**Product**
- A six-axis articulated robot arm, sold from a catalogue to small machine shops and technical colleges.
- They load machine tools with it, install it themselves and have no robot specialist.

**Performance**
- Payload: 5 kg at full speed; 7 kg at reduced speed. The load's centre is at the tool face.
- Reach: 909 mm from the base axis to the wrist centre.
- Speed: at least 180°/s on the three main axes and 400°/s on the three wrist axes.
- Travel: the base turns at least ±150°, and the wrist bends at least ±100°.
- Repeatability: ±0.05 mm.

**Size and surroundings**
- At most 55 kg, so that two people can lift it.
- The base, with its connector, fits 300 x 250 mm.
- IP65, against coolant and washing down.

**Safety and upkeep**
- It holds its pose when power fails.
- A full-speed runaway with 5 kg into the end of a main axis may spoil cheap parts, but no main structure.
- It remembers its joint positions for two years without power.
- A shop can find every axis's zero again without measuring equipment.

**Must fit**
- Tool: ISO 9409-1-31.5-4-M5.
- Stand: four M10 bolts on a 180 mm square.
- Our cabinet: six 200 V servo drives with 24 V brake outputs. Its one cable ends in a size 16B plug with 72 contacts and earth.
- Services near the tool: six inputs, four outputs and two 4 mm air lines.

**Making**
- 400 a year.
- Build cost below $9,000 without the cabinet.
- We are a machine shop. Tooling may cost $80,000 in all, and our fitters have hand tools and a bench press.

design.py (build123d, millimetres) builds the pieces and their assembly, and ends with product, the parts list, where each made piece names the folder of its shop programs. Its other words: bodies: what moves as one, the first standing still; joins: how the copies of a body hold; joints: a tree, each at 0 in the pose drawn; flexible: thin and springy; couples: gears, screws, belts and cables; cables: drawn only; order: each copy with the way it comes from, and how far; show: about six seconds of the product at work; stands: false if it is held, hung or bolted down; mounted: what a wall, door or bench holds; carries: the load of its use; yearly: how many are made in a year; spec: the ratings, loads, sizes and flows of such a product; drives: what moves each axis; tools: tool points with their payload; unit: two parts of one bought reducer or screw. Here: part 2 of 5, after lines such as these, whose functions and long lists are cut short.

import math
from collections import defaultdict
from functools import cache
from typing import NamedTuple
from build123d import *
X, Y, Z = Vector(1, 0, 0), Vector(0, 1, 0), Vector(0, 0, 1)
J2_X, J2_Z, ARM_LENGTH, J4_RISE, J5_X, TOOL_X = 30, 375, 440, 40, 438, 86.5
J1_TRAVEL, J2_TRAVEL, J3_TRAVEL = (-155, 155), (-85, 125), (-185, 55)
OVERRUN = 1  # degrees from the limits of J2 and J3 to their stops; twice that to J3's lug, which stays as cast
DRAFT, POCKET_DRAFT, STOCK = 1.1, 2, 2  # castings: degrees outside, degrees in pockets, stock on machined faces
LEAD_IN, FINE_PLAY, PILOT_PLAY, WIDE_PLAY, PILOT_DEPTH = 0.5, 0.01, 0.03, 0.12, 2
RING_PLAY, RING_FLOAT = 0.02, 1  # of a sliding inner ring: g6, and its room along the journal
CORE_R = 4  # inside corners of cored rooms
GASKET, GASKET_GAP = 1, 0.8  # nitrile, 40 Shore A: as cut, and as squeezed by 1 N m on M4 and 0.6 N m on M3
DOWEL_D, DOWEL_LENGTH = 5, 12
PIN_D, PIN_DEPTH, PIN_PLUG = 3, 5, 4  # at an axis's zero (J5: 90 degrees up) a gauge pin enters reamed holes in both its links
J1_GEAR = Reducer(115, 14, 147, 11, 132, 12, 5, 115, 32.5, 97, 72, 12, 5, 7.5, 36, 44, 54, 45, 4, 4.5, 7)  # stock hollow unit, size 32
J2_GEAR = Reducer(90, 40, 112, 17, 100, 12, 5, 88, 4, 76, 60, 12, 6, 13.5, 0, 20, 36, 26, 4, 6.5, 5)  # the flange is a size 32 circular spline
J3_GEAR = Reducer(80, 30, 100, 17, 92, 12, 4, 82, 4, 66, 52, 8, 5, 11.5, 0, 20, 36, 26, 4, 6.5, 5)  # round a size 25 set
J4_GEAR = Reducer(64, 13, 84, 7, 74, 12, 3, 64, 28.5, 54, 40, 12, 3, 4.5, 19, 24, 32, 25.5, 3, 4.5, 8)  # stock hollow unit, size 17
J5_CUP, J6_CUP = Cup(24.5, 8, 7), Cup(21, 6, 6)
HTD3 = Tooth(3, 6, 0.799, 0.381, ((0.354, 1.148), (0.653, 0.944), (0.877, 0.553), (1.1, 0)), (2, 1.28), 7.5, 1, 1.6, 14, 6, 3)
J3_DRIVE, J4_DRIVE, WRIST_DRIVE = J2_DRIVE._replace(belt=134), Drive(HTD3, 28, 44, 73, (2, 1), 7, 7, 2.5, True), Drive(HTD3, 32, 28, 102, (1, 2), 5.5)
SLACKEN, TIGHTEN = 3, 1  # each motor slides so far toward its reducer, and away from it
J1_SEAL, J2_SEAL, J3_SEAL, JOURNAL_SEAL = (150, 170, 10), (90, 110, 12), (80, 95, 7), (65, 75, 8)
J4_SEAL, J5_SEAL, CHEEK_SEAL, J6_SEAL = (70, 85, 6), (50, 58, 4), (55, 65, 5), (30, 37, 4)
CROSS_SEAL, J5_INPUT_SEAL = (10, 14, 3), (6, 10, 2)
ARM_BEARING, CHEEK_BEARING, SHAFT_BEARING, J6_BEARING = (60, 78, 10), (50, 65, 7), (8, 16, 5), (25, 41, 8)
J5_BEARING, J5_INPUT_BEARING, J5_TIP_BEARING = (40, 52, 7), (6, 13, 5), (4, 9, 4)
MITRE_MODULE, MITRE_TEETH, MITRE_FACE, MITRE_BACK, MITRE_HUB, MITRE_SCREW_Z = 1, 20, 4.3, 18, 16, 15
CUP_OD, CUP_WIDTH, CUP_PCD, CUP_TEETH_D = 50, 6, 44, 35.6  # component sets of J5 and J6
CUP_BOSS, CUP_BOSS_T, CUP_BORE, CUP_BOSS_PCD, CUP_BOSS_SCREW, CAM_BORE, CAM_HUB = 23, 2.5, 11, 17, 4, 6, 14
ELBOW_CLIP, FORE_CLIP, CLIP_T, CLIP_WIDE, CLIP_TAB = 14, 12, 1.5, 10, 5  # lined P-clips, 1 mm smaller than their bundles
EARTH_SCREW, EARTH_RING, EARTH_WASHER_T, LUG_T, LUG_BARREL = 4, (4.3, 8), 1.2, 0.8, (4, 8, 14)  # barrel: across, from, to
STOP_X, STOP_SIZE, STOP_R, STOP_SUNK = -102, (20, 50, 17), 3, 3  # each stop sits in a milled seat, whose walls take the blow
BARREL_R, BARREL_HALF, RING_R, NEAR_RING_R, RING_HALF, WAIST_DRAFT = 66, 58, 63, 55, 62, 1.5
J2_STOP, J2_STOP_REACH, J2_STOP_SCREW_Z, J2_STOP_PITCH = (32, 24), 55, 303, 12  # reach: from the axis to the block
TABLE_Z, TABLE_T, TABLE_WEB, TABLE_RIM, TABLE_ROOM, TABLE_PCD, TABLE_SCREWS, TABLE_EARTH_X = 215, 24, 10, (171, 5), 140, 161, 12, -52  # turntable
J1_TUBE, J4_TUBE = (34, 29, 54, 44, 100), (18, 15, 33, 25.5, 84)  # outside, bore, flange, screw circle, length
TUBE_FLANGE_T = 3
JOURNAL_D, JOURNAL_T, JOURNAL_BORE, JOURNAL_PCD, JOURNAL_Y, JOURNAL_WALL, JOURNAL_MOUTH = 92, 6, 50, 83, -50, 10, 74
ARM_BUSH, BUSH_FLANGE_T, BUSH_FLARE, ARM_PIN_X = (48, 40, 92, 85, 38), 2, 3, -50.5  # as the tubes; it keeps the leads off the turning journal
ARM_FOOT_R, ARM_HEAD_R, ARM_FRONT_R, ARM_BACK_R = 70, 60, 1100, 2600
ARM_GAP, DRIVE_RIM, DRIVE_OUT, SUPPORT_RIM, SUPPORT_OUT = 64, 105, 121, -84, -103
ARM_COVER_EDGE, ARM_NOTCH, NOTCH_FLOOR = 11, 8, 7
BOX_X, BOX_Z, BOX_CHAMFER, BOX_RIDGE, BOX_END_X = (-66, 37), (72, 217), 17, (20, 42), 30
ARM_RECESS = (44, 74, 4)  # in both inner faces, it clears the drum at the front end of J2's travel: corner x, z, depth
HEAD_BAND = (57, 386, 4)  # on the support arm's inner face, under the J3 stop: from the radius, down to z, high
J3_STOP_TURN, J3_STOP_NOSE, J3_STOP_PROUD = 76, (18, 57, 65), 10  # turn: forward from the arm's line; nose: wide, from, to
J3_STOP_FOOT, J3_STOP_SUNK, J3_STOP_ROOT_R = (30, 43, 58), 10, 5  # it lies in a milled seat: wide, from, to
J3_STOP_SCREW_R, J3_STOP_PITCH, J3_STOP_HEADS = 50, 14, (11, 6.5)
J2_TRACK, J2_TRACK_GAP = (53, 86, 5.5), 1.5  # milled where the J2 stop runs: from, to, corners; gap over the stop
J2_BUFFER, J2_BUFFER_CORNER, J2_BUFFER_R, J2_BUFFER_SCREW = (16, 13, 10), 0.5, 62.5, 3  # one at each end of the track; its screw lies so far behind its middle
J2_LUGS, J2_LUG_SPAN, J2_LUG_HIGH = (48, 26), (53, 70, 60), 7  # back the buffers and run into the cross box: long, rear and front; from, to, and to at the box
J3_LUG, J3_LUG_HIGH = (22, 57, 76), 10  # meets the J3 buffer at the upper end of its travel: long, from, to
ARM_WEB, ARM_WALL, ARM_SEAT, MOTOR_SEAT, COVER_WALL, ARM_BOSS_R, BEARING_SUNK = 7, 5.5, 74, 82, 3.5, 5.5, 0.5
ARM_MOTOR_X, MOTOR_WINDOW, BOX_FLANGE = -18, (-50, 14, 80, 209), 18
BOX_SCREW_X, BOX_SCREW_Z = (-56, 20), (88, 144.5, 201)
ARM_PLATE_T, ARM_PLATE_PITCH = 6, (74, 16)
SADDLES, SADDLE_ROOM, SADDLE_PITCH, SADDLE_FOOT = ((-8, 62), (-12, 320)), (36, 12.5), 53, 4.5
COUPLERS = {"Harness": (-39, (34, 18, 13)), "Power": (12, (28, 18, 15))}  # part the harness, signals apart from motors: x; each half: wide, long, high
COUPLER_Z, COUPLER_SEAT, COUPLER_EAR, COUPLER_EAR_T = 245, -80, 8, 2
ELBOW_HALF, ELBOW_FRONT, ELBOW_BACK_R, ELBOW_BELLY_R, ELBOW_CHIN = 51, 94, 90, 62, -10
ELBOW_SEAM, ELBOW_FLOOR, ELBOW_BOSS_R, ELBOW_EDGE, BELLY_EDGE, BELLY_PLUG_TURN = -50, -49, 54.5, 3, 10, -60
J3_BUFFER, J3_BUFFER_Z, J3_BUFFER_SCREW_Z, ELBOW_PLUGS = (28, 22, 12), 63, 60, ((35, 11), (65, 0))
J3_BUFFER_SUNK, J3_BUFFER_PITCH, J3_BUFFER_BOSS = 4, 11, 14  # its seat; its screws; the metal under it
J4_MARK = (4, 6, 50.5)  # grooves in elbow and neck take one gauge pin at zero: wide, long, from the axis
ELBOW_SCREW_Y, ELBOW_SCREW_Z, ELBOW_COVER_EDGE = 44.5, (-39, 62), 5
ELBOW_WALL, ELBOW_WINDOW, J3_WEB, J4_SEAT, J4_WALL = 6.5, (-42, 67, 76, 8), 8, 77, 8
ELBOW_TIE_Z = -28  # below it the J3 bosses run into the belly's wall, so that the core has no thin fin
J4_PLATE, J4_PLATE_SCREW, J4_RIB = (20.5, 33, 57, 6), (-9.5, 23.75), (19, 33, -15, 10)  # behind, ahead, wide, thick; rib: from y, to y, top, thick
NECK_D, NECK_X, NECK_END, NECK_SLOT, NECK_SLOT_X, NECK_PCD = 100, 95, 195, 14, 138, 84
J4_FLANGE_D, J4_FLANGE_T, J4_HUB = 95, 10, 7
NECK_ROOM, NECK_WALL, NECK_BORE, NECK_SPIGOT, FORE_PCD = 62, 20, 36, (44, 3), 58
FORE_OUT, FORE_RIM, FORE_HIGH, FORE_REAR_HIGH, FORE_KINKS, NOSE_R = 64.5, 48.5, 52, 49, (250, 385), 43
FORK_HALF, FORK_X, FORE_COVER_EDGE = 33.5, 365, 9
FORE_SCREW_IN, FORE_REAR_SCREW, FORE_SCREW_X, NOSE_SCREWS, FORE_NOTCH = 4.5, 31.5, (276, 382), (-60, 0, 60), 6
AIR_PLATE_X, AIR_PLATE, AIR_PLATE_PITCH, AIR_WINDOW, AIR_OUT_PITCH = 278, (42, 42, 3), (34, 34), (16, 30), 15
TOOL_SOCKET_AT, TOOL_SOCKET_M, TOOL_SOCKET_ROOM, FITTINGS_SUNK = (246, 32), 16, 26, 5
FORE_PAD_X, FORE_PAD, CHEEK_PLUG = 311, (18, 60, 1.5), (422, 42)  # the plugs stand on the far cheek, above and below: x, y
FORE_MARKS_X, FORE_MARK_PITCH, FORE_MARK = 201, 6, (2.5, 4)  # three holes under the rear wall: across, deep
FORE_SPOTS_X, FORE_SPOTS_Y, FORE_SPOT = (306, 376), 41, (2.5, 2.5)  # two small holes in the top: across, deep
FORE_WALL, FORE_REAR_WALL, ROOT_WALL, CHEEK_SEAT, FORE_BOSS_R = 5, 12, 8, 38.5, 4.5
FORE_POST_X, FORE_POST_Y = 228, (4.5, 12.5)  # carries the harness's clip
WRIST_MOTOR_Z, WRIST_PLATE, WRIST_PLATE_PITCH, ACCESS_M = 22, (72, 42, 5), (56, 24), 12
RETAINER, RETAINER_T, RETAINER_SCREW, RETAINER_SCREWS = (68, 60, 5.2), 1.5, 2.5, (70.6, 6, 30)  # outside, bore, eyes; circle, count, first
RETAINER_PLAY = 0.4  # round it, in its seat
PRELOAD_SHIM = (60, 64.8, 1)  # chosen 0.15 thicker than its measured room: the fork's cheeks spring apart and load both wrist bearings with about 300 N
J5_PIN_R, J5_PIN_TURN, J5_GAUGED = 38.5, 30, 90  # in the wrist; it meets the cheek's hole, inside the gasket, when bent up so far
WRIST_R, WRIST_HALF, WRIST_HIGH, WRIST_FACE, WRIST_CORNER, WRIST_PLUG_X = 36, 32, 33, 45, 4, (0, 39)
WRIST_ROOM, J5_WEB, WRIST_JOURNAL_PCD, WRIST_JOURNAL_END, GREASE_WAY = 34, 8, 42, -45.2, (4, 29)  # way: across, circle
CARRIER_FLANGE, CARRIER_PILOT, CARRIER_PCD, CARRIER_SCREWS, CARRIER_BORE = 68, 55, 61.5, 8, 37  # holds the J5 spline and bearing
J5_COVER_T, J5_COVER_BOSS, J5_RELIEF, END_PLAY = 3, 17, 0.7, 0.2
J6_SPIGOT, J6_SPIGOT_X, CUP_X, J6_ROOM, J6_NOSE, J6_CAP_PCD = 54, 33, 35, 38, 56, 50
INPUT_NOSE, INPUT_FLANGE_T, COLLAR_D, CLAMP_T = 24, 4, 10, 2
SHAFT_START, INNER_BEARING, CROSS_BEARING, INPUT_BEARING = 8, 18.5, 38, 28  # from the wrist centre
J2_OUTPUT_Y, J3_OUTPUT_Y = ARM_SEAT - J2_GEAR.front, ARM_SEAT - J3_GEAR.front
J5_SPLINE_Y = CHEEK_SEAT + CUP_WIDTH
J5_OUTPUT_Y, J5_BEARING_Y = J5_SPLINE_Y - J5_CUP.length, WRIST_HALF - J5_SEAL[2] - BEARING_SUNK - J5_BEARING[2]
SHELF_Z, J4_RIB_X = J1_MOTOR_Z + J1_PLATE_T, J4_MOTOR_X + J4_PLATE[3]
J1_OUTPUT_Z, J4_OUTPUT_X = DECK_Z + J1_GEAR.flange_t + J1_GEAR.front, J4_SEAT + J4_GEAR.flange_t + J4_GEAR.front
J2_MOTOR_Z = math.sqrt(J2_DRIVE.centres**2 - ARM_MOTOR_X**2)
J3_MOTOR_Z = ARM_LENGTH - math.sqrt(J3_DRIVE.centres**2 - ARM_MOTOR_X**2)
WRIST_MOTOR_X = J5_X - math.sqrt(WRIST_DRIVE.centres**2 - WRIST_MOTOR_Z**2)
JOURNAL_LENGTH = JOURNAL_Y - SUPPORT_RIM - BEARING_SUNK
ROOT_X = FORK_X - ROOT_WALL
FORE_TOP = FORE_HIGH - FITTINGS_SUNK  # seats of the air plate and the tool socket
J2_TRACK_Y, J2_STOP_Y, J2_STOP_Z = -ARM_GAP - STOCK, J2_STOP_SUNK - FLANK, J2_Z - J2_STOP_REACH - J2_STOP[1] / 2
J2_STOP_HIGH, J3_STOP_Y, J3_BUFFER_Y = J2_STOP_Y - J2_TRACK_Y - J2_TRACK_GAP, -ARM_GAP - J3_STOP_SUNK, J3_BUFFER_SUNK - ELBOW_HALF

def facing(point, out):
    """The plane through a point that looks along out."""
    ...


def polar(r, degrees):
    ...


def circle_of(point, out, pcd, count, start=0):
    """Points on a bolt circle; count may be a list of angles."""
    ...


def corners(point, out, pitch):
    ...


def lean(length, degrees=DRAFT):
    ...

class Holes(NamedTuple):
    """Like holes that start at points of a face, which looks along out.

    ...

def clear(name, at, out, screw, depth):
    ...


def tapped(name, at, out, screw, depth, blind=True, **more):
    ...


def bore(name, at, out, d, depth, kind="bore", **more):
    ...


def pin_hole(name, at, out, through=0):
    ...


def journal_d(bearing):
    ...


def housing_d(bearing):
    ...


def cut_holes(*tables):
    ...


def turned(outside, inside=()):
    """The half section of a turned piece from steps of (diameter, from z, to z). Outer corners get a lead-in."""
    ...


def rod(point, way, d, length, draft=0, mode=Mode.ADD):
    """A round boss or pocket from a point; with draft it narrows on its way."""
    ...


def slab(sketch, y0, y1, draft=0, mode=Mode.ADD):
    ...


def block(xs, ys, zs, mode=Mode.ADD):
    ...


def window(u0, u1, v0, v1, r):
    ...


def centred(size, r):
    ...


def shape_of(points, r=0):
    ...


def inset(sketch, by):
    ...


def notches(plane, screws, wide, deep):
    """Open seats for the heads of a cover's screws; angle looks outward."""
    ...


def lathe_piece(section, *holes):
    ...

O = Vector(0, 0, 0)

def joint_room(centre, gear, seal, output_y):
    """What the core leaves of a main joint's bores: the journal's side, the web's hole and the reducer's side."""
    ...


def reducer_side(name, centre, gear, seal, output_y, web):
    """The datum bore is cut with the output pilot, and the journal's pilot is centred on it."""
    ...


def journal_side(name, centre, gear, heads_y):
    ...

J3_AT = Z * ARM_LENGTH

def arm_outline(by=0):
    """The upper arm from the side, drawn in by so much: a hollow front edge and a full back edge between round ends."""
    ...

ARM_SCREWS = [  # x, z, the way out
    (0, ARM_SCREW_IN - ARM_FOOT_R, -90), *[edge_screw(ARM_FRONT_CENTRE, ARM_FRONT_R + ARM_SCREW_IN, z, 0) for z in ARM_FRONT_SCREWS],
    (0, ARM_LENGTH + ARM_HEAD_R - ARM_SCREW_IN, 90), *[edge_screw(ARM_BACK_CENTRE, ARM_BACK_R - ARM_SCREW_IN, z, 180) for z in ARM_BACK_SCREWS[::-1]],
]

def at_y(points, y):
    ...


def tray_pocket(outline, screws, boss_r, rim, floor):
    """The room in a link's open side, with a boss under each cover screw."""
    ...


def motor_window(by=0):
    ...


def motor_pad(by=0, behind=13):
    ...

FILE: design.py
def arm_recess(side):
    x, z, _ = ARM_RECESS
    return Plane.XZ.offset(-side * ARM_GAP) * shape_of([(x, z + 8), (x + 40, z - 32), (x + 40, z + 50), (x + 23, z + 50)], 6.5)


def recess_backing(side):
    """Keeps the web whole behind the recess."""
    x, z, deep = ARM_RECESS
    rod((x + deep / 2, side * (ARM_GAP + deep), z + 8), Y * side, 3 * ARM_BOSS_R, ARM_WEB, POCKET_DRAFT)


BOX_SCREWS = [(x, z) for x in BOX_SCREW_X for z in BOX_SCREW_Z]
ARM_JOINTS = (("J2", O, J2_GEAR), ("J3", J3_AT, J3_GEAR))
DRIVE_ARM_OUT = [
    *[bore(f"room for the {name} flange", at + Y * DRIVE_RIM, Y, gear.flange + 1, DRIVE_RIM - ARM_SEAT) for name, at, gear in ARM_JOINTS],
    *[bore(f"{name} reducer pilot", at + Y * ARM_SEAT, Y, gear.body, ARM_SEAT - ARM_GAP, "seat") for name, at, gear in ARM_JOINTS],
    *[tapped(f"{name} reducer screws", circle_of(at + Y * ARM_SEAT, Y, gear.pcd, gear.count, 15), Y, gear.screw, ARM_SEAT - ARM_GAP, False) for name, at, gear in ARM_JOINTS],
    tapped("motor plate screws", [p for z in (J2_MOTOR_Z, J3_MOTOR_Z) for p in corners((ARM_MOTOR_X, MOTOR_SEAT, z), Y, ARM_PLATE_PITCH)], Y, 4, 10),
    clear("cross box screws", at_y(BOX_SCREWS, MOTOR_SEAT), Y, 6, MOTOR_SEAT - ARM_GAP),
    tapped("cover screws", at_y(ARM_SCREWS, DRIVE_RIM), Y, 4, 10),
]


@cache
def drive_arm_casting():
    floor, inner = ARM_GAP + ARM_WEB, ARM_GAP - STOCK
    with BuildPart() as arm:
        slab(arm_outline(-0.3), inner, DRIVE_RIM + STOCK, DRAFT)
        add(tray_pocket(arm_outline(ARM_WALL), ARM_SCREWS, ARM_BOSS_R - 1, DRIVE_RIM + STOCK, floor), mode=Mode.SUBTRACT)
        recess_backing(1)
        slab(motor_pad(behind=22), floor, MOTOR_SEAT + STOCK, POCKET_DRAFT)
        slab(motor_window(STOCK), MOTOR_SEAT + STOCK, inner, POCKET_DRAFT, Mode.SUBTRACT)
        for _, at, gear in ARM_JOINTS:
            rod(at + Y * floor, Y, gear.flange + 18, ARM_SEAT + STOCK - floor, 5)
            rod(at + Y * (ARM_SEAT + STOCK), -Y, gear.body - 2 * STOCK, ARM_SEAT + STOCK - inner, POCKET_DRAFT, Mode.SUBTRACT)
    return arm.part


@cache
def make_drive_arm():
    with BuildPart() as arm:
        add(drive_arm_casting())
        slab(arm_outline(-5), ARM_GAP, DRIVE_RIM, mode=Mode.INTERSECT)
        slab(motor_pad(0.5), MOTOR_SEAT, MOTOR_SEAT + 5, mode=Mode.SUBTRACT)
        slab(motor_window(), ARM_GAP, MOTOR_SEAT, mode=Mode.SUBTRACT)
        extrude(arm_recess(1), ARM_RECESS[2], dir=Y, mode=Mode.SUBTRACT)
        cut_holes(*DRIVE_ARM_OUT)
    return arm.part


def box_outline():
    (x0, x1), (z0, z1), c = BOX_X, BOX_Z, BOX_CHAMFER
    return shape_of([(x0, z0), (x1 - c, z0), (x1, z0 + c), (x1, z1), (x0, z1)], 4)


def swung(sketch, centre, angle):
    """A side view, turned forward about a joint."""
    return Pos(centre.X, centre.Z) * Rot(0, 0, -angle) * sketch


def within_arm(sketch):
    """A rib or boss that runs into the tray's wall."""
    with BuildSketch() as part:
        add(sketch)
        add(arm_outline(ARM_WALL / 2), mode=Mode.INTERSECT)
    return part.sketch


# Where the J2 stop stands in the arm's frame at the rear and the front end of its travel, and on which side of it the buffer lies
J2_ENDS = ((180 - J2_TRAVEL[0] + OVERRUN, 1), (180 - J2_TRAVEL[1] - OVERRUN, -1))
J2_TRACK_END = J2_STOP[0] / 2 + J2_BUFFER[0]
J2_BUFFERS = [Rot(0, turn, 0) * Plane((side * (J2_TRACK_END - J2_BUFFER[0] / 2), J2_TRACK_Y, J2_BUFFER_R), x_dir=X * side, z_dir=Y).location for turn, side in J2_ENDS]
J2_BUFFER_SCREWS = tapped("J2 buffer screws", [(place * Pos(J2_BUFFER_SCREW, 0, 0)).position for place in J2_BUFFERS], Y, 3, 7)
J3_STOP_AT = Pos(J3_AT) * Rot(0, J3_STOP_TURN, 0) * Plane((0, J3_STOP_Y, 0), x_dir=-X, z_dir=Y).location
J3_STOP_POINTS = [Vector(i * J3_STOP_PITCH / 2, J3_STOP_SCREW_R) for i in (1, -1)]


def arm_lugs():
    """Outline and height of the lugs behind the J2 buffers, and of the one that meets the J3 buffer."""
    face, (inner, outer, tail), pad, (long, near, far) = J2_TRACK_END - STOCK, J2_LUG_SPAN, J3_BUFFER[0] / 2, J3_LUG
    lugs = [(swung(window(-pad - long, -pad, near, far, 2), J3_AT, J3_TRAVEL[0] - 2 * OVERRUN), J3_LUG_HIGH)]
    for (turn, side), length in zip(J2_ENDS, J2_LUGS):
        outline = [(face, inner), (face + length, inner), (face + length, tail), (face, outer)]
        lugs.append((swung(shape_of([(side * u, v) for u, v in outline], 2), O, turn), J2_LUG_HIGH))
    return lugs


def head_band():
    r, low, high = HEAD_BAND
    with BuildPart() as band:
        slab(arm_outline(), -ARM_GAP, high - ARM_GAP, DRAFT)
        slab(window(ARM_BEARING[1] / 2, ARM_FOOT_R, low, ARM_LENGTH + STOCK, 1), -ARM_GAP, high - ARM_GAP, POCKET_DRAFT, Mode.INTERSECT)
        rod(J3_AT - Y * ARM_GAP, Y, 2 * r, high, -POCKET_DRAFT, Mode.SUBTRACT)
    return band.part


def j2_track():
    """A ring, less the part between the two buffers' backs."""
    inner, outer, corner = J2_TRACK
    with BuildSketch() as between:
        Circle(outer + 1)
        for turn, side in J2_ENDS:
            add(swung(Pos(side * (J2_TRACK_END + outer), 0) * Rectangle(2 * outer, 4 * outer, mode=Mode.PRIVATE), O, turn), mode=Mode.INTERSECT)
    with BuildSketch() as track:
        Circle(outer)
        Circle(inner, mode=Mode.SUBTRACT)
        add(between.sketch, mode=Mode.SUBTRACT)
        fillet(track.faces().sort_by(SortBy.AREA)[-1].edges().filter_by(GeomType.LINE).vertices(), corner)
    return track.sketch


def j3_stop_seat():
    """Open to the arm's edge."""
    wide, start, _ = J3_STOP_FOOT
    return J3_STOP_AT * window(-(wide + WIDE_PLAY) / 2, (wide + WIDE_PLAY) / 2, start - WIDE_PLAY / 2, ARM_HEAD_R + 2 * STOP_R, STOP_R)


@cache
def support_arm_outside():
    floor, rim, end = -ARM_GAP - ARM_WEB, SUPPORT_RIM - STOCK, ARM_GAP + STOCK
    ridge = [Vector(BOX_X[1] - lean(y + ARM_GAP), y, z) for y, z in zip(BOX_RIDGE, BOX_Z)]
    facet = (ridge[1] - ridge[0]).cross(Vector(BOX_END_X, ARM_GAP, BOX_Z[0] + BOX_CHAMFER) - ridge[0])
    with BuildPart() as box:
        slab(box_outline(), -ARM_GAP, end, DRAFT)
        split(bisect_by=Plane(ridge[0], z_dir=facet if facet.X < 0 else -facet))
    with BuildPart() as arm:
        slab(arm_outline(), -ARM_GAP, rim, DRAFT)
        add(tray_pocket(arm_outline(ARM_WALL), ARM_SCREWS, ARM_BOSS_R - 1, rim, floor), mode=Mode.SUBTRACT)
        for _, at, _ in ARM_JOINTS:  # bearing bosses
            rod(at + Y * floor, -Y, ARM_BUSH[2] + 1, floor - rim, POCKET_DRAFT)
            slab(Pos(ARM_PIN_X, at.Z) * centred((3 * ARM_BOSS_R - 1, 2 * ARM_BOSS_R + 1), 2), floor, rim, POCKET_DRAFT)
            rod(at - Y * ARM_GAP, -Y, JOURNAL_SEAL[1] - 2 * STOCK - 1, -ARM_GAP - rim, -POCKET_DRAFT, Mode.SUBTRACT)
        half = J3_STOP_FOOT[0] / 2 + ARM_WALL  # bosses round the J3 stop's seat and the J2 buffers' screws
        slab(within_arm(swung(window(-half, half, ARM_BEARING[1] / 2, ARM_FOOT_R, 1), J3_AT, J3_STOP_TURN)), floor, rim, POCKET_DRAFT)
        for point in J2_BUFFER_SCREWS.at:
            rod(point, -Y, 2 * ARM_BOSS_R, J2_BUFFER_SCREWS.depth + ARM_WALL, POCKET_DRAFT)
        recess_backing(-1)
        add(head_band())
        for outline, high in arm_lugs():
            slab(outline, -ARM_GAP, high - ARM_GAP, POCKET_DRAFT)
        for x, z in SADDLES:  # cross ribs under the harness
            slab(window(x - SADDLE_PITCH / 2 - 6, x + SADDLE_PITCH / 2 + 6, z - 5, z + 5, 4), floor, rim, POCKET_DRAFT)
        slab(within_arm(window(-ARM_LENGTH, ARM_LENGTH, COUPLER_Z - 5, COUPLER_Z + 5, 1)), floor, COUPLER_SEAT, POCKET_DRAFT)
        add(box.part)
    return arm.part


@cache
def support_arm_room():
    """The motor room in the cross box."""
    (x0, x1), (_, _, z0, z1), c = BOX_X, MOTOR_WINDOW, BOX_CHAMFER - 4
    with BuildPart() as room:
        slab(shape_of([(x0 + 8, z0), (x1 - 10 - c, z0), (x1 - 10, z0 + c), (x1 - 10, z1), (x0 + 8, z1)], 5), -ARM_GAP, ARM_GAP - BOX_FLANGE)
        fillet([e for side in (0, -1) for e in room.faces().sort_by(Axis.Y)[side].edges()], CORE_R)
        slab(motor_window(), -ARM_GAP - ARM_WEB, ARM_GAP + STOCK)
    return room.part


ARM_BEARING_Y, ARM_PINS = SUPPORT_RIM + BEARING_SUNK + ARM_BEARING[2], [at + Vector(ARM_PIN_X, SUPPORT_RIM, 0) for _, at, _ in ARM_JOINTS]
ARM_PIN_PLUGS = tapped("plugs of the gauge holes", ARM_PINS, -Y, PIN_PLUG, 6)
SUPPORT_ARM_OUT = [
    *[bore(f"{name} bearing seat", at + Y * SUPPORT_RIM, -Y, housing_d(ARM_BEARING), ARM_BEARING_Y - SUPPORT_RIM, "seat") for name, at, _ in ARM_JOINTS],
    *[bore(f"{name} seal seat", at + Y * ARM_BEARING_Y, -Y, JOURNAL_SEAL[1], -ARM_BEARING_Y - ARM_GAP, "seat") for name, at, _ in ARM_JOINTS],
    tapped("cover screws", at_y(ARM_SCREWS, SUPPORT_RIM), -Y, 4, 10),
    tapped("saddle screws", at_y([(x + i * SADDLE_PITCH / 2, z) for x, z in SADDLES for i in (1, -1)], SUPPORT_RIM), -Y, 3, 7),
    tapped("socket screws", at_y([(x + i * (size[0] + COUPLER_EAR) / 2, COUPLER_Z) for x, size in COUPLERS.values() for i in (1, -1)], COUPLER_SEAT), -Y, 3, 7, above=1),
    tapped("guard bush screws", [p for _, at, _ in ARM_JOINTS for p in circle_of(at + Y * SUPPORT_RIM, -Y, ARM_BUSH[3], 4, 45)], -Y, 3, 7),
    tapped("J3 stop screws", [(J3_STOP_AT * Pos(p.X, p.Y, SUPPORT_RIM - J3_STOP_Y)).position for p in J3_STOP_POINTS], -Y, 6, J3_STOP_Y - SUPPORT_RIM, False),
    pin_hole("J2 and J3 gauge pins", ARM_PINS, -Y, -SUPPORT_RIM - ARM_GAP), ARM_PIN_PLUGS,
]
SUPPORT_ARM_BOX = [tapped("cross box screws", at_y(BOX_SCREWS, ARM_GAP), Y, 6, 14)]


@cache
def make_support_arm():
    with BuildPart() as arm:
        add(support_arm_outside())
        add(support_arm_room(), mode=Mode.SUBTRACT)
        slab(arm_outline(-5), SUPPORT_RIM, ARM_GAP, mode=Mode.INTERSECT)
        slab(j2_track(), J2_TRACK_Y, J2_LUG_HIGH - ARM_GAP, mode=Mode.SUBTRACT)
        extrude(j3_stop_seat(), J3_STOP_SUNK + HEAD_BAND[2], dir=Y, mode=Mode.SUBTRACT)
        extrude(arm_recess(-1), ARM_RECESS[2], dir=-Y, mode=Mode.SUBTRACT)
        cut_holes(*SUPPORT_ARM_OUT, *SUPPORT_ARM_BOX, J2_BUFFER_SCREWS)
    return arm.part


# ================================================================ side covers: the rim lies on y = 0
class Cover(NamedTuple):
    outline: object  # by how much it is drawn in -> sketch
    screws: list
    screw: int
    notch: float
    wall: float
    edge: float
    high: float  # signed: the way from the rim to the show face

    @property
    def out(self):
        return Y if self.high > 0 else -Y

    @property
    def holes(self):
        return clear("cover screws", at_y(self.screws, self.out.Y * NOTCH_FLOOR), self.out, self.screw, NOTCH_FLOOR)


@cache
def side_cover_bodies(outline, screws, notch, wall, edge, high):
    way = Y if high > 0 else -Y
    rim, deep = -way.Y * STOCK, abs(high) + STOCK - COVER_WALL
    with BuildPart() as room:
        slab(outline(wall), rim, high - way.Y * COVER_WALL, POCKET_DRAFT)
        fillet(room.faces().sort_by(Axis(O, way))[-1].edges(), edge - COVER_WALL - 1.5)
        for point in at_y(screws, rim - way.Y):
            rod(point, way, notch + 5, deep + 2, -POCKET_DRAFT, Mode.SUBTRACT)
    with BuildPart() as cover:
        slab(outline(0.3), rim, high, DRAFT)
        fillet(cover.faces().sort_by(Axis(O, way))[-1].edges(), edge)
    return cover.part, room.part


def cover_bodies(c):
    """A side cover as it is cast: its outside, and the room in it."""
    return side_cover_bodies(c.outline, tuple(c.screws), c.notch, c.wall, c.edge, c.high)


def side_cover(c):
    outside, room = cover_bodies(c)
    with BuildPart() as cover:
        add(outside)
        add(room, mode=Mode.SUBTRACT)
        slab(c.outline(-5), 0, -c.high, mode=Mode.SUBTRACT)
        notches(Plane.XZ.offset(-c.out.Y * NOTCH_FLOOR), c.screws, c.notch, -c.high)
        cut_holes(c.holes)
    return cover.part


DRIVE_COVER = Cover(arm_outline, ARM_SCREWS, 4, ARM_NOTCH, 5, ARM_COVER_EDGE, DRIVE_OUT - DRIVE_RIM - GASKET_GAP)
SUPPORT_COVER = DRIVE_COVER._replace(high=SUPPORT_OUT - SUPPORT_RIM + GASKET_GAP)


@cache
def make_drive_cover():
    return side_cover(DRIVE_COVER)


@cache
def make_support_cover():
    return side_cover(SUPPORT_COVER)


# ================================================================ elbow
J4_AT = Z * J4_RISE
ELBOW_SCREWS = [(side * ELBOW_SCREW_Y, z, 90 - side * 90) for side in (1, -1) for z in ELBOW_SCREW_Z]  # y, z, the way out
BELLY_TURN = math.degrees(math.atan2(ELBOW_CHIN, ELBOW_FRONT) - math.acos(ELBOW_BELLY_R / math.hypot(ELBOW_FRONT, ELBOW_CHIN)))


def elbow_outline(by, front, rear):
    """The elbow from the side, drawn in by so much, between two upright ends."""
    top, belly, floor = ELBOW_BACK_R - by, ELBOW_BELLY_R - by, ELBOW_FLOOR + by
    touch, heel, seam = polar(belly, BELLY_TURN), (-math.sqrt(belly**2 - floor**2), floor), (rear, math.sqrt(top**2 - rear**2))
    with BuildSketch() as outline:
        with BuildLine():
            Polyline(touch, (front, touch[1] + lean(front - touch[0], BELLY_TURN + 90)), (front, top), (0, top))
            RadiusArc((0, top), seam, -top)
            Polyline(seam, (rear, floor), heel)
            ThreePointArc(heel, (0, -belly), touch)
        make_face()
    return outline.sketch


@cache
def elbow_outside():
    spread = lean(ELBOW_HALF)
    with BuildPart() as elbow:
        for side in (1, -1):
            slab(elbow_outline(-spread / 2, ELBOW_FRONT + STOCK + spread, -ELBOW_BOSS_R - 0.5 - spread), 0, side * ELBOW_HALF, DRAFT)
        for way, r in ((1, ELBOW_EDGE), (-1, BELLY_EDGE)):
            rims = [e for side in (0, -1) for e in elbow.faces().sort_by(Axis.Y)[side].edges()]
            fillet([e for e in rims if ELBOW_SEAM < e.center().X < ELBOW_FRONT and e.center().Z * way > 0 and e.length > 30], r)
        for side in (1, -1):
            root = ELBOW_HALF - BELLY_EDGE
            rod(Y * side * root, Y * side, 2 * (ELBOW_BOSS_R + lean(BELLY_EDGE, POCKET_DRAFT)), RING_HALF + STOCK - root, POCKET_DRAFT)
    return elbow.part


def elbow_window(by=0):
    low, high, wide, r = ELBOW_WINDOW
    return window(by - wide / 2, wide / 2 - by, low + by, high - by, r)

@cache
def elbow_room():
    half, front = ELBOW_HALF - ELBOW_WALL, J4_SEAT - J4_WALL
    with BuildPart() as room:
        slab(elbow_outline(ELBOW_WALL, front, ELBOW_SEAM + 8), -half, half)
        fillet([e for side in (0, -1) for e in room.faces().sort_by(Axis.Y)[side].edges()], CORE_R)
        for y, z, _ in ELBOW_SCREWS:
            rod((ELBOW_SEAM, y, z), X, 10, 12, mode=Mode.SUBTRACT)
        for side, y in ((1, J3_OUTPUT_Y - J3_WEB - STOCK), (-1, JOURNAL_Y + JOURNAL_WALL)):
            rod(Y * y, Y * side, 2 * ELBOW_BOSS_R, 20, mode=Mode.SUBTRACT)
            block((-ELBOW_BELLY_R, ELBOW_BELLY_R), (y, side * ELBOW_HALF), (-ELBOW_BELLY_R, ELBOW_TIE_Z), Mode.SUBTRACT)
        slab(Pos(0, J3_BUFFER_Z) * centred([v + 2 * CORE_R for v in J3_BUFFER[:2]], CORE_R), -ELBOW_HALF, J3_BUFFER_Y + J3_BUFFER_BOSS, mode=Mode.SUBTRACT)
        add(joint_room(O, J3_GEAR, J3_SEAL, J3_OUTPUT_Y))
        for ys in ((J4_RIB[0], J3_OUTPUT_Y - J3_WEB - STOCK), (-J4_RIB[0], -J4_RIB[1])):  # ribs carry the J4 motor and take its heat
            block((J4_RIB_X - STOCK, J4_RIB_X + J4_RIB[3]), ys, (-ELBOW_BELLY_R, J4_RIB[2]), Mode.SUBTRACT)
        rod(J4_AT + X * (front - 1), X, J4_GEAR.rear_d - 2 * STOCK, 20)
        rod(J4_AT + X * (J4_SEAT + STOCK), X, J4_SEAL[1] - 2 * STOCK, ELBOW_FRONT - J4_SEAT + 2)
        extrude(Plane.YZ.offset(ELBOW_SEAM + 9) * elbow_window(), -18)
    return room.part


def j4_plate_seat():
    """The cutter reaches it through the rear window."""
    return Plane.YZ.offset(J4_RIB_X) * window(1 - J4_RIB[1], J4_RIB[1] - 1, ELBOW_WINDOW[0] + 0.5, J4_RIB[2] + 9, 8.5)


def j3_buffer_seat():
    return facing((0, J3_BUFFER_Y, J3_BUFFER_Z), -Y) * centred([v + WIDE_PLAY for v in J3_BUFFER[:2]], STOP_R)


J3_BUFFER_SCREWS = tapped("J3 buffer screws", [Vector(i * J3_BUFFER_PITCH / 2, J3_BUFFER_Y, J3_BUFFER_SCREW_Z) for i in (1, -1)], -Y, 4, 9.5)
ELBOW_FAR = reducer_side("J3", O, J3_GEAR, J3_SEAL, J3_OUTPUT_Y, J3_WEB)
ELBOW_NEAR = journal_side("J3", O, J3_GEAR, J3_OUTPUT_Y - J3_WEB)
ELBOW_NOSE = [
    bore("J4 seal seat", J4_AT + X * ELBOW_FRONT, X, J4_SEAL[1], ELBOW_FRONT - J4_SEAT, "seat"),
    bore("J4 reducer pilot", J4_AT + X * J4_SEAT, X, J4_GEAR.rear_d, J4_WALL, "seat"),
    tapped("J4 reducer screws", circle_of(J4_AT + X * J4_SEAT, X, J4_GEAR.pcd, J4_GEAR.count, 15), X, J4_GEAR.screw, J4_WALL, False),
]
ELBOW_REAR = [tapped("cover screws", [Vector(ELBOW_SEAM, y, z) for y, z, _ in ELBOW_SCREWS], -X, 3, 7)]
ELBOW_TOP = [tapped("service ports", [Vector(x - 4, y, ELBOW_BACK_R) for x, y in ELBOW_PLUGS], Z, 6, ELBOW_WALL, False, above=1)]
BELLY_WAY = at_y([polar(1, BELLY_PLUG_TURN)], 0)[0]
ELBOW_BELLY = tapped("drain port", [BELLY_WAY * (ELBOW_BELLY_R + lean(ELBOW_HALF) / 2)], BELLY_WAY, 8, ELBOW_WALL + 1, False, above=0.5)
J4_RIB_HOLES = tapped("motor plate screws", [Vector(J4_RIB_X, i * J4_PLATE_SCREW[1], J4_RISE - J4_DRIVE.centres + J4_PLATE_SCREW[0]) for i in (1, -1)], -X, 4, J4_RIB[3], False)


@cache
def make_elbow():
    with BuildPart() as elbow:
        add(elbow_outside())
        add(elbow_room(), mode=Mode.SUBTRACT)
        block((ELBOW_FRONT, 120), (-70, 70), (-100, 100), Mode.SUBTRACT)
        block((ELBOW_SEAM, -80), (-ELBOW_HALF - 0.3, ELBOW_HALF + 0.3), (-100, 100), Mode.SUBTRACT)
        for side in (1, -1):
            rod(Y * side * RING_HALF, Y * side, 2 * ELBOW_BELLY_R, 5, mode=Mode.SUBTRACT)
        extrude(j4_plate_seat(), 2 * STOCK, dir=-X, mode=Mode.SUBTRACT)
        extrude(j3_buffer_seat(), RING_HALF + J3_BUFFER_Y, dir=-Y, mode=Mode.SUBTRACT)
        notches(Plane.YZ.offset(ELBOW_FRONT), [(0, J4_RISE + J4_MARK[2], 90)], J4_MARK[0], -J4_MARK[1])
        cut_holes(*ELBOW_FAR, *ELBOW_NEAR, *ELBOW_NOSE, *ELBOW_REAR, *ELBOW_TOP, ELBOW_BELLY, J4_RIB_HOLES, J3_BUFFER_SCREWS)
    return elbow.part


ELBOW_LID_X = ELBOW_SEAM - GASKET_GAP
ELBOW_COVER_HOLES = clear("cover screws", [Vector(ELBOW_LID_X - NOTCH_FLOOR, y, z) for y, z, _ in ELBOW_SCREWS], -X, 3, NOTCH_FLOOR)


def elbow_hood(by, edge):
    with BuildPart() as hood:
        with BuildSketch(Plane.YZ.offset(ELBOW_LID_X + STOCK)):
            with Locations((0, ELBOW_FLOOR + by)):
                Rectangle(2 * (ELBOW_HALF - 0.3 - by), 2 * ELBOW_BACK_R, align=(Align.CENTER, Align.MIN))
        extrude(amount=-ELBOW_BACK_R / 2, taper=POCKET_DRAFT)
        rod(Y * -RING_HALF, Y, 2 * (ELBOW_BACK_R - by), 2 * RING_HALF, mode=Mode.INTERSECT)
        fillet([e for e in hood.edges() if e.center().X < ELBOW_LID_X], edge)
    return hood.part


@cache
def elbow_cover_room():
    with BuildPart() as room:
        add(elbow_hood(COVER_WALL + 0.5, 3))
        for y, z, _ in ELBOW_SCREWS:
            low = 2 * (z < 0)  # the lower bosses run into the floor
            rod((ELBOW_LID_X + STOCK, y, z - low), -X, FORE_NOTCH + 2 * (COVER_WALL + low), 45, -POCKET_DRAFT, Mode.SUBTRACT)
    return room.part


@cache
def make_elbow_cover():
    with BuildPart() as cover:
        add(elbow_hood(0, ELBOW_COVER_EDGE))
        add(elbow_cover_room(), mode=Mode.SUBTRACT)
        block((ELBOW_LID_X, 0), (-70, 70), (-100, 100), Mode.SUBTRACT)
        notches(Plane.YZ.offset(ELBOW_LID_X - NOTCH_FLOOR), ELBOW_SCREWS, FORE_NOTCH, -40)
        cut_holes(ELBOW_COVER_HOLES)
    return cover.part


# ================================================================ forearm
J5_AT = X * J5_X
NOSE_REACH = Vector(FORE_KINKS[1] - J5_X, FORE_HIGH)
NOSE_TURN = math.degrees(math.atan2(NOSE_REACH.Y, NOSE_REACH.X) - math.acos(NOSE_R / NOSE_REACH.length))


@cache
def fore_outline(by=0, rear=NECK_END):
    """The forearm from the side, drawn in by so much."""
    touch = (J5_X + polar(NOSE_R, NOSE_TURN)[0], polar(NOSE_R, NOSE_TURN)[1])
    upper = [touch, (FORE_KINKS[1], FORE_HIGH), (FORE_KINKS[0], FORE_HIGH), (rear, FORE_REAR_HIGH)]
    with BuildSketch() as outline:
        with BuildLine():
            Polyline(*upper, *[(x, -z) for x, z in upper[::-1]])
            ThreePointArc((touch[0], -touch[1]), (J5_X + NOSE_R, 0), touch)
        make_face()
        fillet([v for v in outline.vertices() if abs(abs(v.Y) - FORE_HIGH) < 0.01], 80)
    return inset(outline.sketch, by) if by else outline.sketch


FORE_SCREWS = [  # x, z, the way out
    *[(x, FORE_SCREW_IN - FORE_HIGH, -90) for x in FORE_SCREW_X],
    *[(J5_X + polar(NOSE_R - FORE_SCREW_IN, a)[0], polar(NOSE_R - FORE_SCREW_IN, a)[1], a) for a in NOSE_SCREWS],
    *[(x, FORE_HIGH - FORE_SCREW_IN, 90) for x in FORE_SCREW_X[::-1]],
    *[(NECK_END + FORE_SCREW_IN, side * FORE_REAR_SCREW, 180) for side in (1, -1)],
]
FORE_COVER = Cover(fore_outline, FORE_SCREWS, 3, FORE_NOTCH, 4.5, FORE_COVER_EDGE, FORE_OUT - FORE_RIM - GASKET_GAP)
RIB_X = (WRIST_MOTOR_X - 33, WRIST_MOTOR_X - 23)  # the posts that carry the motor plates
SOCKET_PAD = 8
RETAINER_Y = -CHEEK_SEAT - CHEEK_BEARING[2] - PRELOAD_SHIM[2]


def clip_centre(d):
    """The middle of a P-clip's loop, from its screw hole."""
    return Vector(d / 2 + CLIP_T + CLIP_TAB, 0, d / 2 + CLIP_T)


FORE_CLIP_HOLE = tapped("clip screw", [Vector(FORE_POST_X, FORE_POST_Y[0], -clip_centre(FORE_CLIP).X)], -Y, 3, FORE_POST_Y[1] - FORE_POST_Y[0], False)


def plate_pad(side):
    x, z = WRIST_PLATE[0] / 2 + 0.5, WRIST_PLATE[1] / 2 + 0.5
    return window(WRIST_MOTOR_X - x - TIGHTEN, WRIST_MOTOR_X + x + SLACKEN, side * WRIST_MOTOR_Z - z, side * WRIST_MOTOR_Z + z, 4.5)


def retainer_outline(by=0):
    """A ring with an ear round each screw."""
    pcd, count, first = RETAINER_SCREWS
    with BuildSketch() as outline:
        Circle(RETAINER[0] / 2 + by)
        with PolarLocations(pcd / 2 - RETAINER[2] / 2, count, first):
            SlotCenterToCenter(RETAINER[2], RETAINER[2] + 2 * by)
    return outline.sketch


@cache
def forearm_outside():
    (long, wide, proud), top = FORE_PAD, FORE_HIGH + lean(FORE_RIM)
    with BuildPart() as pad:
        for side in (1, -1):
            slab(window(FORE_PAD_X - long / 2, FORE_PAD_X + long / 2, FORE_HIGH - FORE_WALL, top + proud, 1), 0, side * wide, DRAFT)
        with BuildSketch():
            with Locations((FORE_PAD_X, 0)):
                SlotOverall(wide, long + 1, rotation=90)
        extrude(amount=2 * top, mode=Mode.INTERSECT)
    with BuildPart() as forearm:
        for side in (1, -1):
            slab(fore_outline(-lean(FORE_RIM), NECK_END - STOCK), 0, side * (FORE_RIM + STOCK), DRAFT)
        add(pad.part)
    return forearm.part


@cache
def forearm_room():
    """The gap of the fork, and with it the wiring bay, the motor bay and the trays of both cheeks."""
    rim, floor, rear = FORE_RIM + STOCK, CHEEK_SEAT - 0.3, NECK_END + FORE_REAR_WALL
    with BuildPart() as room:
        slab(fore_outline(FORE_WALL), -rim, rim)
        block((ROOT_X, 500), (-floor, floor), (-60, 60), Mode.SUBTRACT)
        block((0, rear), (-floor, floor), (-60, 60), Mode.SUBTRACT)
        block((rear, rear + STOCK), (-28, 28), (-28, 28), Mode.SUBTRACT)
        for side in (1, -1):
            block(RIB_X, (side * (floor - 9), side * floor), (-60, 60), Mode.SUBTRACT)
            for xs in (RIB_X, (ROOT_X, WRIST_MOTOR_X + WRIST_PLATE[0] / 2)):
                block(xs, (side * floor, side * (CHEEK_SEAT + STOCK)), (side * WRIST_MOTOR_Z - 18, side * WRIST_MOTOR_Z + 18), Mode.SUBTRACT)
            for point in at_y(FORE_SCREWS, side * rim):
                rod(point, -Y * side, 2 * FORE_BOSS_R, 16, mode=Mode.SUBTRACT)
        extrude(Pos(0, 0, -FORE_WALL) * air_seat([v + 8 for v in AIR_PLATE[:2]], 8), 2 * FORE_WALL, dir=Z, mode=Mode.SUBTRACT)
        for point in corners((AIR_PLATE_X, 0, FORE_TOP), Z, AIR_PLATE_PITCH):
            rod(point, -Z, 2 * FORE_BOSS_R, 9, mode=Mode.SUBTRACT)
        rod((*TOOL_SOCKET_AT, FORE_TOP - SOCKET_PAD), Z, TOOL_SOCKET_ROOM + 5, 2 * SOCKET_PAD, mode=Mode.SUBTRACT)
        block((FORE_POST_X - 6, FORE_POST_X + 6), FORE_POST_Y, (-FORE_HIGH, FORE_CLIP_HOLE.at[0].Z + CLIP_TAB), Mode.SUBTRACT)
        rod(J5_AT + Y * floor, Y, CARRIER_FLANGE, CHEEK_SEAT + STOCK - floor, mode=Mode.SUBTRACT)
        rod(J5_AT - Y * floor, -Y, 2 * NOSE_R, rim - floor, mode=Mode.SUBTRACT)
        rod(J5_AT, Y, CARRIER_PILOT - 2 * STOCK, rim)
        rod(J5_AT, -Y, CHEEK_BEARING[1] - 2 * STOCK, rim)
        rod(X * (NECK_END - 2 * STOCK), X, NECK_SPIGOT[0] - 2 * STOCK, 20)
        extrude(Pos(0, 0, -FORE_HIGH - 3) * window(FORK_X, J5_X + NOSE_R + 15, -FORK_HALF, FORK_HALF, 5), 2 * FORE_HIGH + 6)
    return room.part


def cheek_holes(side):
    return [
        tapped("cover screws", at_y(FORE_SCREWS, side * FORE_RIM), Y * side, 3, 8),
        tapped("motor plate screws", corners((WRIST_MOTOR_X, side * CHEEK_SEAT, side * WRIST_MOTOR_Z), Y * side, WRIST_PLATE_PITCH), Y * side, 3, 6),
    ]


FORE_FAR = [
    bore("room for the J5 carrier", J5_AT + Y * FORE_RIM, Y, CARRIER_FLANGE + 1, FORE_RIM - CHEEK_SEAT),
    bore("J5 carrier pilot", J5_AT + Y * CHEEK_SEAT, Y, CARRIER_PILOT, CHEEK_SEAT - FORK_HALF, "seat"),
    tapped("J5 carrier screws", circle_of(J5_AT + Y * CHEEK_SEAT, Y, CARRIER_PCD, CARRIER_SCREWS, 22.5), Y, 3, CHEEK_SEAT - FORK_HALF, False),
    *cheek_holes(1),
]
J5_PIN_PLUG = tapped("plug of the gauge hole", [J5_AT + p for p in at_y([polar(J5_PIN_R, J5_PIN_TURN + J5_GAUGED)], -FORE_RIM)], -Y, PIN_PLUG, 6)
RETAINER_HOLES = tapped("retainer screws", circle_of(J5_AT + Y * RETAINER_Y, -Y, *RETAINER_SCREWS), -Y, RETAINER_SCREW, 7.5)
FORE_NEAR = [
    bore("J5 bearing seat", J5_AT + Y * RETAINER_Y, -Y, housing_d(CHEEK_BEARING), -RETAINER_Y - FORK_HALF, "seat"),
    RETAINER_HOLES, pin_hole("J5 gauge pin", J5_PIN_PLUG.at, -Y, FORE_RIM - FORK_HALF), J5_PIN_PLUG,
    *cheek_holes(-1),
]
CHEEK_PLUG_Z = FORE_HIGH - lean(CHEEK_PLUG[0] - FORE_KINKS[1], 90 - NOSE_TURN)
CHEEK_PORTS = [tapped("inspection port", [Vector(*CHEEK_PLUG, side * CHEEK_PLUG_Z)], Vector(polar(1, NOSE_TURN)[0], 0, side * polar(1, NOSE_TURN)[1]), 4, FORE_WALL, False, above=0.5)
               for side in (1, -1)]
FORE_MARKS = Holes("zeroing holes", "drill", [Vector(FORE_MARKS_X, i * FORE_MARK_PITCH, -FORE_REAR_HIGH - 1) for i in (1, 0, -1)], -Z, *FORE_MARK, True, above=1, point=118)
FORE_REAR = [
    bore("neck pilot", X * NECK_END, -X, NECK_SPIGOT[0], FORE_REAR_WALL + STOCK, "seat"),
    clear("neck screws", circle_of(X * NECK_END, -X, FORE_PCD, 4, 45), -X, 6, FORE_REAR_WALL + STOCK),
    Holes("neck dowel", "ream", [Vector(NECK_END, 0, FORE_PCD / 2)], -X, DOWEL_D, 7, True),
]
FORE_ROOT = [tapped("driver holes to the neck screws", circle_of(X * FORK_X, X, FORE_PCD, 4, 45), X, ACCESS_M, ROOT_WALL, False, fine=1.5)]
FORE_ABOVE = [
    bore("seat of the tool socket", (*TOOL_SOCKET_AT, FORE_HIGH + 1), Z, TOOL_SOCKET_ROOM, FITTINGS_SUNK + 1),
    tapped("tool socket", [Vector(*TOOL_SOCKET_AT, FORE_TOP)], Z, TOOL_SOCKET_M, SOCKET_PAD, False, fine=1.5),
    tapped("air plate screws", corners((AIR_PLATE_X, 0, FORE_TOP), Z, AIR_PLATE_PITCH), Z, 3, 5.5),
    Holes("small holes", "drill", [Vector(x, FORE_SPOTS_Y, FORE_HIGH) for x in FORE_SPOTS_X], Z, *FORE_SPOT, True, above=1),
]


def air_seat(size, r):
    return Pos(AIR_PLATE_X, 0, FORE_TOP) * window(-size[0] / 2, size[0] / 2, -size[1] / 2, size[1] / 2, r)


@cache
def make_forearm():
    rear = NECK_END + FORE_REAR_WALL
    with BuildPart() as forearm:
        add(forearm_outside())
        add(forearm_room(), mode=Mode.SUBTRACT)
        block((NECK_END, 500), (-FORE_RIM, FORE_RIM), (-60, 60), Mode.INTERSECT)
        for side in (1, -1):
            slab(plate_pad(side), side * CHEEK_SEAT, side * FORE_RIM, mode=Mode.SUBTRACT)
            block((rear, rear + 5), (side * 13, side * 40), (-29, 29), Mode.SUBTRACT)
        extrude(air_seat([v + 1 for v in AIR_PLATE[:2]], 4.5), 2 * FITTINGS_SUNK, mode=Mode.SUBTRACT)
        extrude(air_seat(AIR_WINDOW, 7), -8, mode=Mode.SUBTRACT)
        slab(Pos(J5_X, 0) * retainer_outline(RETAINER_PLAY), RETAINER_Y, -FORE_RIM, mode=Mode.SUBTRACT)
        cut_holes(*FORE_FAR, *FORE_NEAR, *FORE_REAR, *FORE_ROOT, *FORE_ABOVE, *CHEEK_PORTS, FORE_MARKS, FORE_CLIP_HOLE)
    return forearm.part


@cache
def make_forearm_cover():
    return side_cover(FORE_COVER)


# ================================================================ turned pieces
def pilot(d, play=PILOT_PLAY):
    return d - play


def ring_of(z, out, pcd, count, start=0):
    return circle_of(Z * z, out, pcd, count, start)


TABLE_STEP, TABLE_RIM_Z = J1_OUTPUT_Z - TABLE_Z, TABLE_T - TABLE_RIM[1]
TABLE_FLOOR = TABLE_STEP + TABLE_WEB
TURNTABLE = turned(
    [(pilot(J1_SEAL[0], WIDE_PLAY), 0, TABLE_RIM_Z), (pilot(TABLE_RIM[0], WIDE_PLAY), TABLE_RIM_Z, TABLE_T)],
    [(J1_GEAR.body + 2, 0, TABLE_STEP - PILOT_DEPTH), (J1_GEAR.out_d, TABLE_STEP - PILOT_DEPTH, TABLE_STEP), (J1_TUBE[0] + 0.2, TABLE_STEP, TABLE_FLOOR),
     (TABLE_ROOM, TABLE_FLOOR, TABLE_T)])
TABLE_EARTH = tapped("earth screw", [Vector(TABLE_EARTH_X, 0, TABLE_FLOOR)], Z, EARTH_SCREW, 7.5)
TURNTABLE_HOLES = [
    clear("output screws", ring_of(TABLE_FLOOR, Z, J1_GEAR.out_pcd, J1_GEAR.out_count, 15), Z, J1_GEAR.out_screw, TABLE_WEB),
    clear("shoulder screws", ring_of(TABLE_T, Z, TABLE_PCD, TABLE_SCREWS, 15), Z, 5, TABLE_RIM[1]),
    tapped("guard tube screws", ring_of(TABLE_FLOOR, Z, J1_TUBE[3], 3), Z, 3, 6.5),
    Holes("dowel", "ream", ring_of(TABLE_T, Z, TABLE_PCD, 1), Z, DOWEL_D, TABLE_RIM[1]),
    TABLE_EARTH,
]


@cache
def make_turntable():
    return lathe_piece(TURNTABLE, *TURNTABLE_HOLES)


def guard_tube(outside, inside, flange, pcd, length):
    section = turned([(outside, -length, 0), (flange, 0, TUBE_FLANGE_T)], [(inside, -length, TUBE_FLANGE_T)])
    return section, clear("screws", ring_of(TUBE_FLANGE_T, Z, pcd, 3), Z, 3, TUBE_FLANGE_T)


@cache
def make_j1_guard_tube():
    return lathe_piece(*guard_tube(*J1_TUBE))


@cache
def make_j4_guard_tube():
    return lathe_piece(*guard_tube(*J4_TUBE))


def arm_bush():
    """Its mouth flares where the leads turn along the arm."""
    outside, inside, flange, pcd, length = ARM_BUSH
    section = turned([(outside, -length, 0), (flange, 0, BUSH_FLANGE_T)], [(inside, -length, BUSH_FLANGE_T)])
    mouth = [(inside / 2 + BUSH_FLARE, BUSH_FLANGE_T), (inside / 2, BUSH_FLANGE_T - BUSH_FLARE)]
    return section[:-4] + mouth + section[-2:], clear("screws", ring_of(BUSH_FLANGE_T, Z, pcd, 4, 45), Z, 3, BUSH_FLANGE_T)


@cache
def make_arm_guard_bush():
    return lathe_piece(*arm_bush())


JOURNAL_STEP = JOURNAL_LENGTH - ARM_BEARING[2] - RING_FLOAT
JOURNAL = turned(
    [(pilot(JOURNAL_D), 0, JOURNAL_T), (JOURNAL_SEAL[0], JOURNAL_T, JOURNAL_STEP), (pilot(ARM_BEARING[0], RING_PLAY), JOURNAL_STEP, JOURNAL_LENGTH)],
    [(JOURNAL_BORE, 0, JOURNAL_LENGTH)])
JOURNAL_HOLES = clear("screws", ring_of(JOURNAL_T, Z, JOURNAL_PCD, 6, 30), Z, 5, JOURNAL_T)


@cache
def make_arm_journal():
    return lathe_piece(JOURNAL, JOURNAL_HOLES)


J4_FLANGE = turned(  # z = 0 is the neck's rear face
    [(J4_SEAL[0], -J4_HUB, 0), (pilot(J4_FLANGE_D, WIDE_PLAY), 0, J4_FLANGE_T)],
    [(J4_GEAR.body + 2, -J4_HUB, 0), (J4_GEAR.out_d, 0, PILOT_DEPTH), (J4_TUBE[0] + 0.2, PILOT_DEPTH, J4_FLANGE_T)])
J4_FLANGE_HOLES = [
    clear("output screws", ring_of(J4_FLANGE_T, Z, J4_GEAR.out_pcd, J4_GEAR.out_count, 15), Z, J4_GEAR.out_screw, J4_FLANGE_T - PILOT_DEPTH),
    tapped("neck screws", ring_of(J4_FLANGE_T, Z, NECK_PCD, 6), Z, 6, J4_FLANGE_T, False),
    tapped("guard tube screws", ring_of(J4_FLANGE_T, Z, J4_TUBE[3], 3), Z, 3, J4_FLANGE_T - PILOT_DEPTH, False),
]


@cache
def make_j4_flange():
    return lathe_piece(J4_FLANGE, *J4_FLANGE_HOLES)


NECK_LENGTH, NECK_SEAT = NECK_END - NECK_X, NECK_SLOT_X - NECK_X
NECK = turned(
    [(NECK_D, 0, NECK_LENGTH), (pilot(NECK_SPIGOT[0]), NECK_LENGTH, NECK_LENGTH + NECK_SPIGOT[1])],
    [(J4_FLANGE_D, 0, J4_FLANGE_T), (NECK_ROOM, J4_FLANGE_T, NECK_LENGTH - NECK_WALL), (NECK_BORE, NECK_LENGTH - NECK_WALL, NECK_LENGTH + NECK_SPIGOT[1])])
NECK_SLOTS = [(*polar(NECK_PCD / 2, a), a) for a in range(0, 360, 60)]
NECK_MARK = (0, J4_MARK[2], 90)
NECK_HOLES = [
    clear("flange screws", ring_of(NECK_SEAT, Z, NECK_PCD, 6), Z, 6, NECK_SEAT - J4_FLANGE_T),
    tapped("forearm screws", ring_of(NECK_LENGTH, Z, FORE_PCD, 4, 45), Z, 6, 15),
    Holes("dowel", "ream", ring_of(NECK_LENGTH, Z, FORE_PCD, 1, 90), Z, DOWEL_D, DOWEL_LENGTH / 2, True),
]


@cache
def make_neck():
    with BuildPart() as neck:
        add(lathe_piece(NECK))
        notches(Plane.XY.offset(NECK_SEAT), NECK_SLOTS, NECK_SLOT, NECK_LENGTH)
        notches(Plane.XY, [NECK_MARK], *J4_MARK[:2])
        cut_holes(*NECK_HOLES)
    return neck.part


def from_wrist_side(y):
    return y - WRIST_HALF


JOURNAL_NOSE, JOURNAL_END = from_wrist_side(INNER_BEARING), from_wrist_side(-WRIST_JOURNAL_END)
CROSS_SEAL_Z = CROSS_BEARING - 1 - CROSS_SEAL[2]  # the seal's open side
WRIST_JOURNAL = turned(  # z = 0 lies on the wrist body's near side
    [(pilot(WRIST_ROOM), JOURNAL_NOSE, 0), (CHEEK_SEAL[0], 0, from_wrist_side(CHEEK_SEAT)), (journal_d(CHEEK_BEARING), from_wrist_side(CHEEK_SEAT), JOURNAL_END)],
    [(SHAFT_BEARING[1], JOURNAL_NOSE, JOURNAL_NOSE + SHAFT_BEARING[2]), (CROSS_SEAL[1] - 1, JOURNAL_NOSE + SHAFT_BEARING[2], from_wrist_side(CROSS_SEAL_Z)),
     (CROSS_SEAL[1], from_wrist_side(CROSS_SEAL_Z), from_wrist_side(CROSS_BEARING)), (SHAFT_BEARING[1], from_wrist_side(CROSS_BEARING), JOURNAL_END)])
WRIST_JOURNAL_HOLES = clear("screws", ring_of(JOURNAL_END, Z, WRIST_JOURNAL_PCD, 4, 45), Z, 3, JOURNAL_END)


@cache
def make_wrist_journal():
    return lathe_piece(WRIST_JOURNAL, WRIST_JOURNAL_HOLES)


# the three shafts and all of J5 and J6: z = 0 is the wrist centre
# Mitre gears and wave generators are pressed on against a shim or shoulder, and have a set screw on a flat as well
SHAFT_SEAT, CAM_SEAT, COLLAR_Z = journal_d(SHAFT_BEARING), journal_d(J5_INPUT_BEARING), INNER_BEARING + SHAFT_BEARING[2]
WRIST_PULLEY_Y = CHEEK_SEAT + WRIST_DRIVE.hub_gap
CROSS_END, CAM_END = WRIST_PULLEY_Y + HTD3.hub + HTD3.wide, CUP_X + CUP_WIDTH + J6_CUP.hub
CROSS_SHAFT = turned([
    (SHAFT_SEAT, SHAFT_START, COLLAR_Z), (COLLAR_D, COLLAR_Z, CROSS_BEARING), (SHAFT_SEAT, CROSS_BEARING, CROSS_BEARING + SHAFT_BEARING[2]),
    (pilot(SHAFT_BEARING[0], FINE_PLAY), CROSS_BEARING + SHAFT_BEARING[2], CROSS_END)])
INPUT_SHAFT = turned([(SHAFT_SEAT, SHAFT_START, COLLAR_Z), (COLLAR_D, COLLAR_Z, INPUT_BEARING), (SHAFT_SEAT, INPUT_BEARING, CUP_X), (CAM_SEAT, CUP_X, CAM_END)])
J5_CLAMP_Y, J5_CAM_Y, J5_INPUT_BEARING_Y = J5_OUTPUT_Y + CUP_BOSS_T, CHEEK_SEAT - J5_CUP.hub, J5_SPLINE_Y + J5_RELIEF
J5_HEADS_Y, J5_BOSS_END = J5_CLAMP_Y + CLAMP_T, J5_INPUT_BEARING_Y + J5_INPUT_BEARING[2] + BEARING_SUNK + J5_INPUT_SEAL[2]
J5_PULLEY_Y, J5_PULLEY_SCREW_Y = CROSS_END - HTD3.wide, (J5_BOSS_END + LEAD_IN + CROSS_END) / 2

J5_SHAFT = turned([
    (journal_d(J5_TIP_BEARING), J5_HEADS_Y - J5_TIP_BEARING[2], J5_HEADS_Y), (CAM_BORE - 0.8, J5_HEADS_Y, J5_CAM_Y), (CAM_SEAT, J5_CAM_Y, J5_SPLINE_Y),
    (CAM_BORE + 2, J5_SPLINE_Y, J5_INPUT_BEARING_Y), (CAM_SEAT, J5_INPUT_BEARING_Y, J5_BOSS_END), (pilot(CAM_BORE, FINE_PLAY), J5_BOSS_END, CROSS_END)])
FLAT_LENGTH = 5
CROSS_FLATS = [(MITRE_SCREW_Z, SHAFT_BEARING[0]), (WRIST_PULLEY_Y + HTD3.hub / 2, SHAFT_BEARING[0])]  # middle, diameter
INPUT_FLATS = [(MITRE_SCREW_Z, SHAFT_BEARING[0]), (CAM_END - J6_CUP.hub / 2, CAM_BORE)]
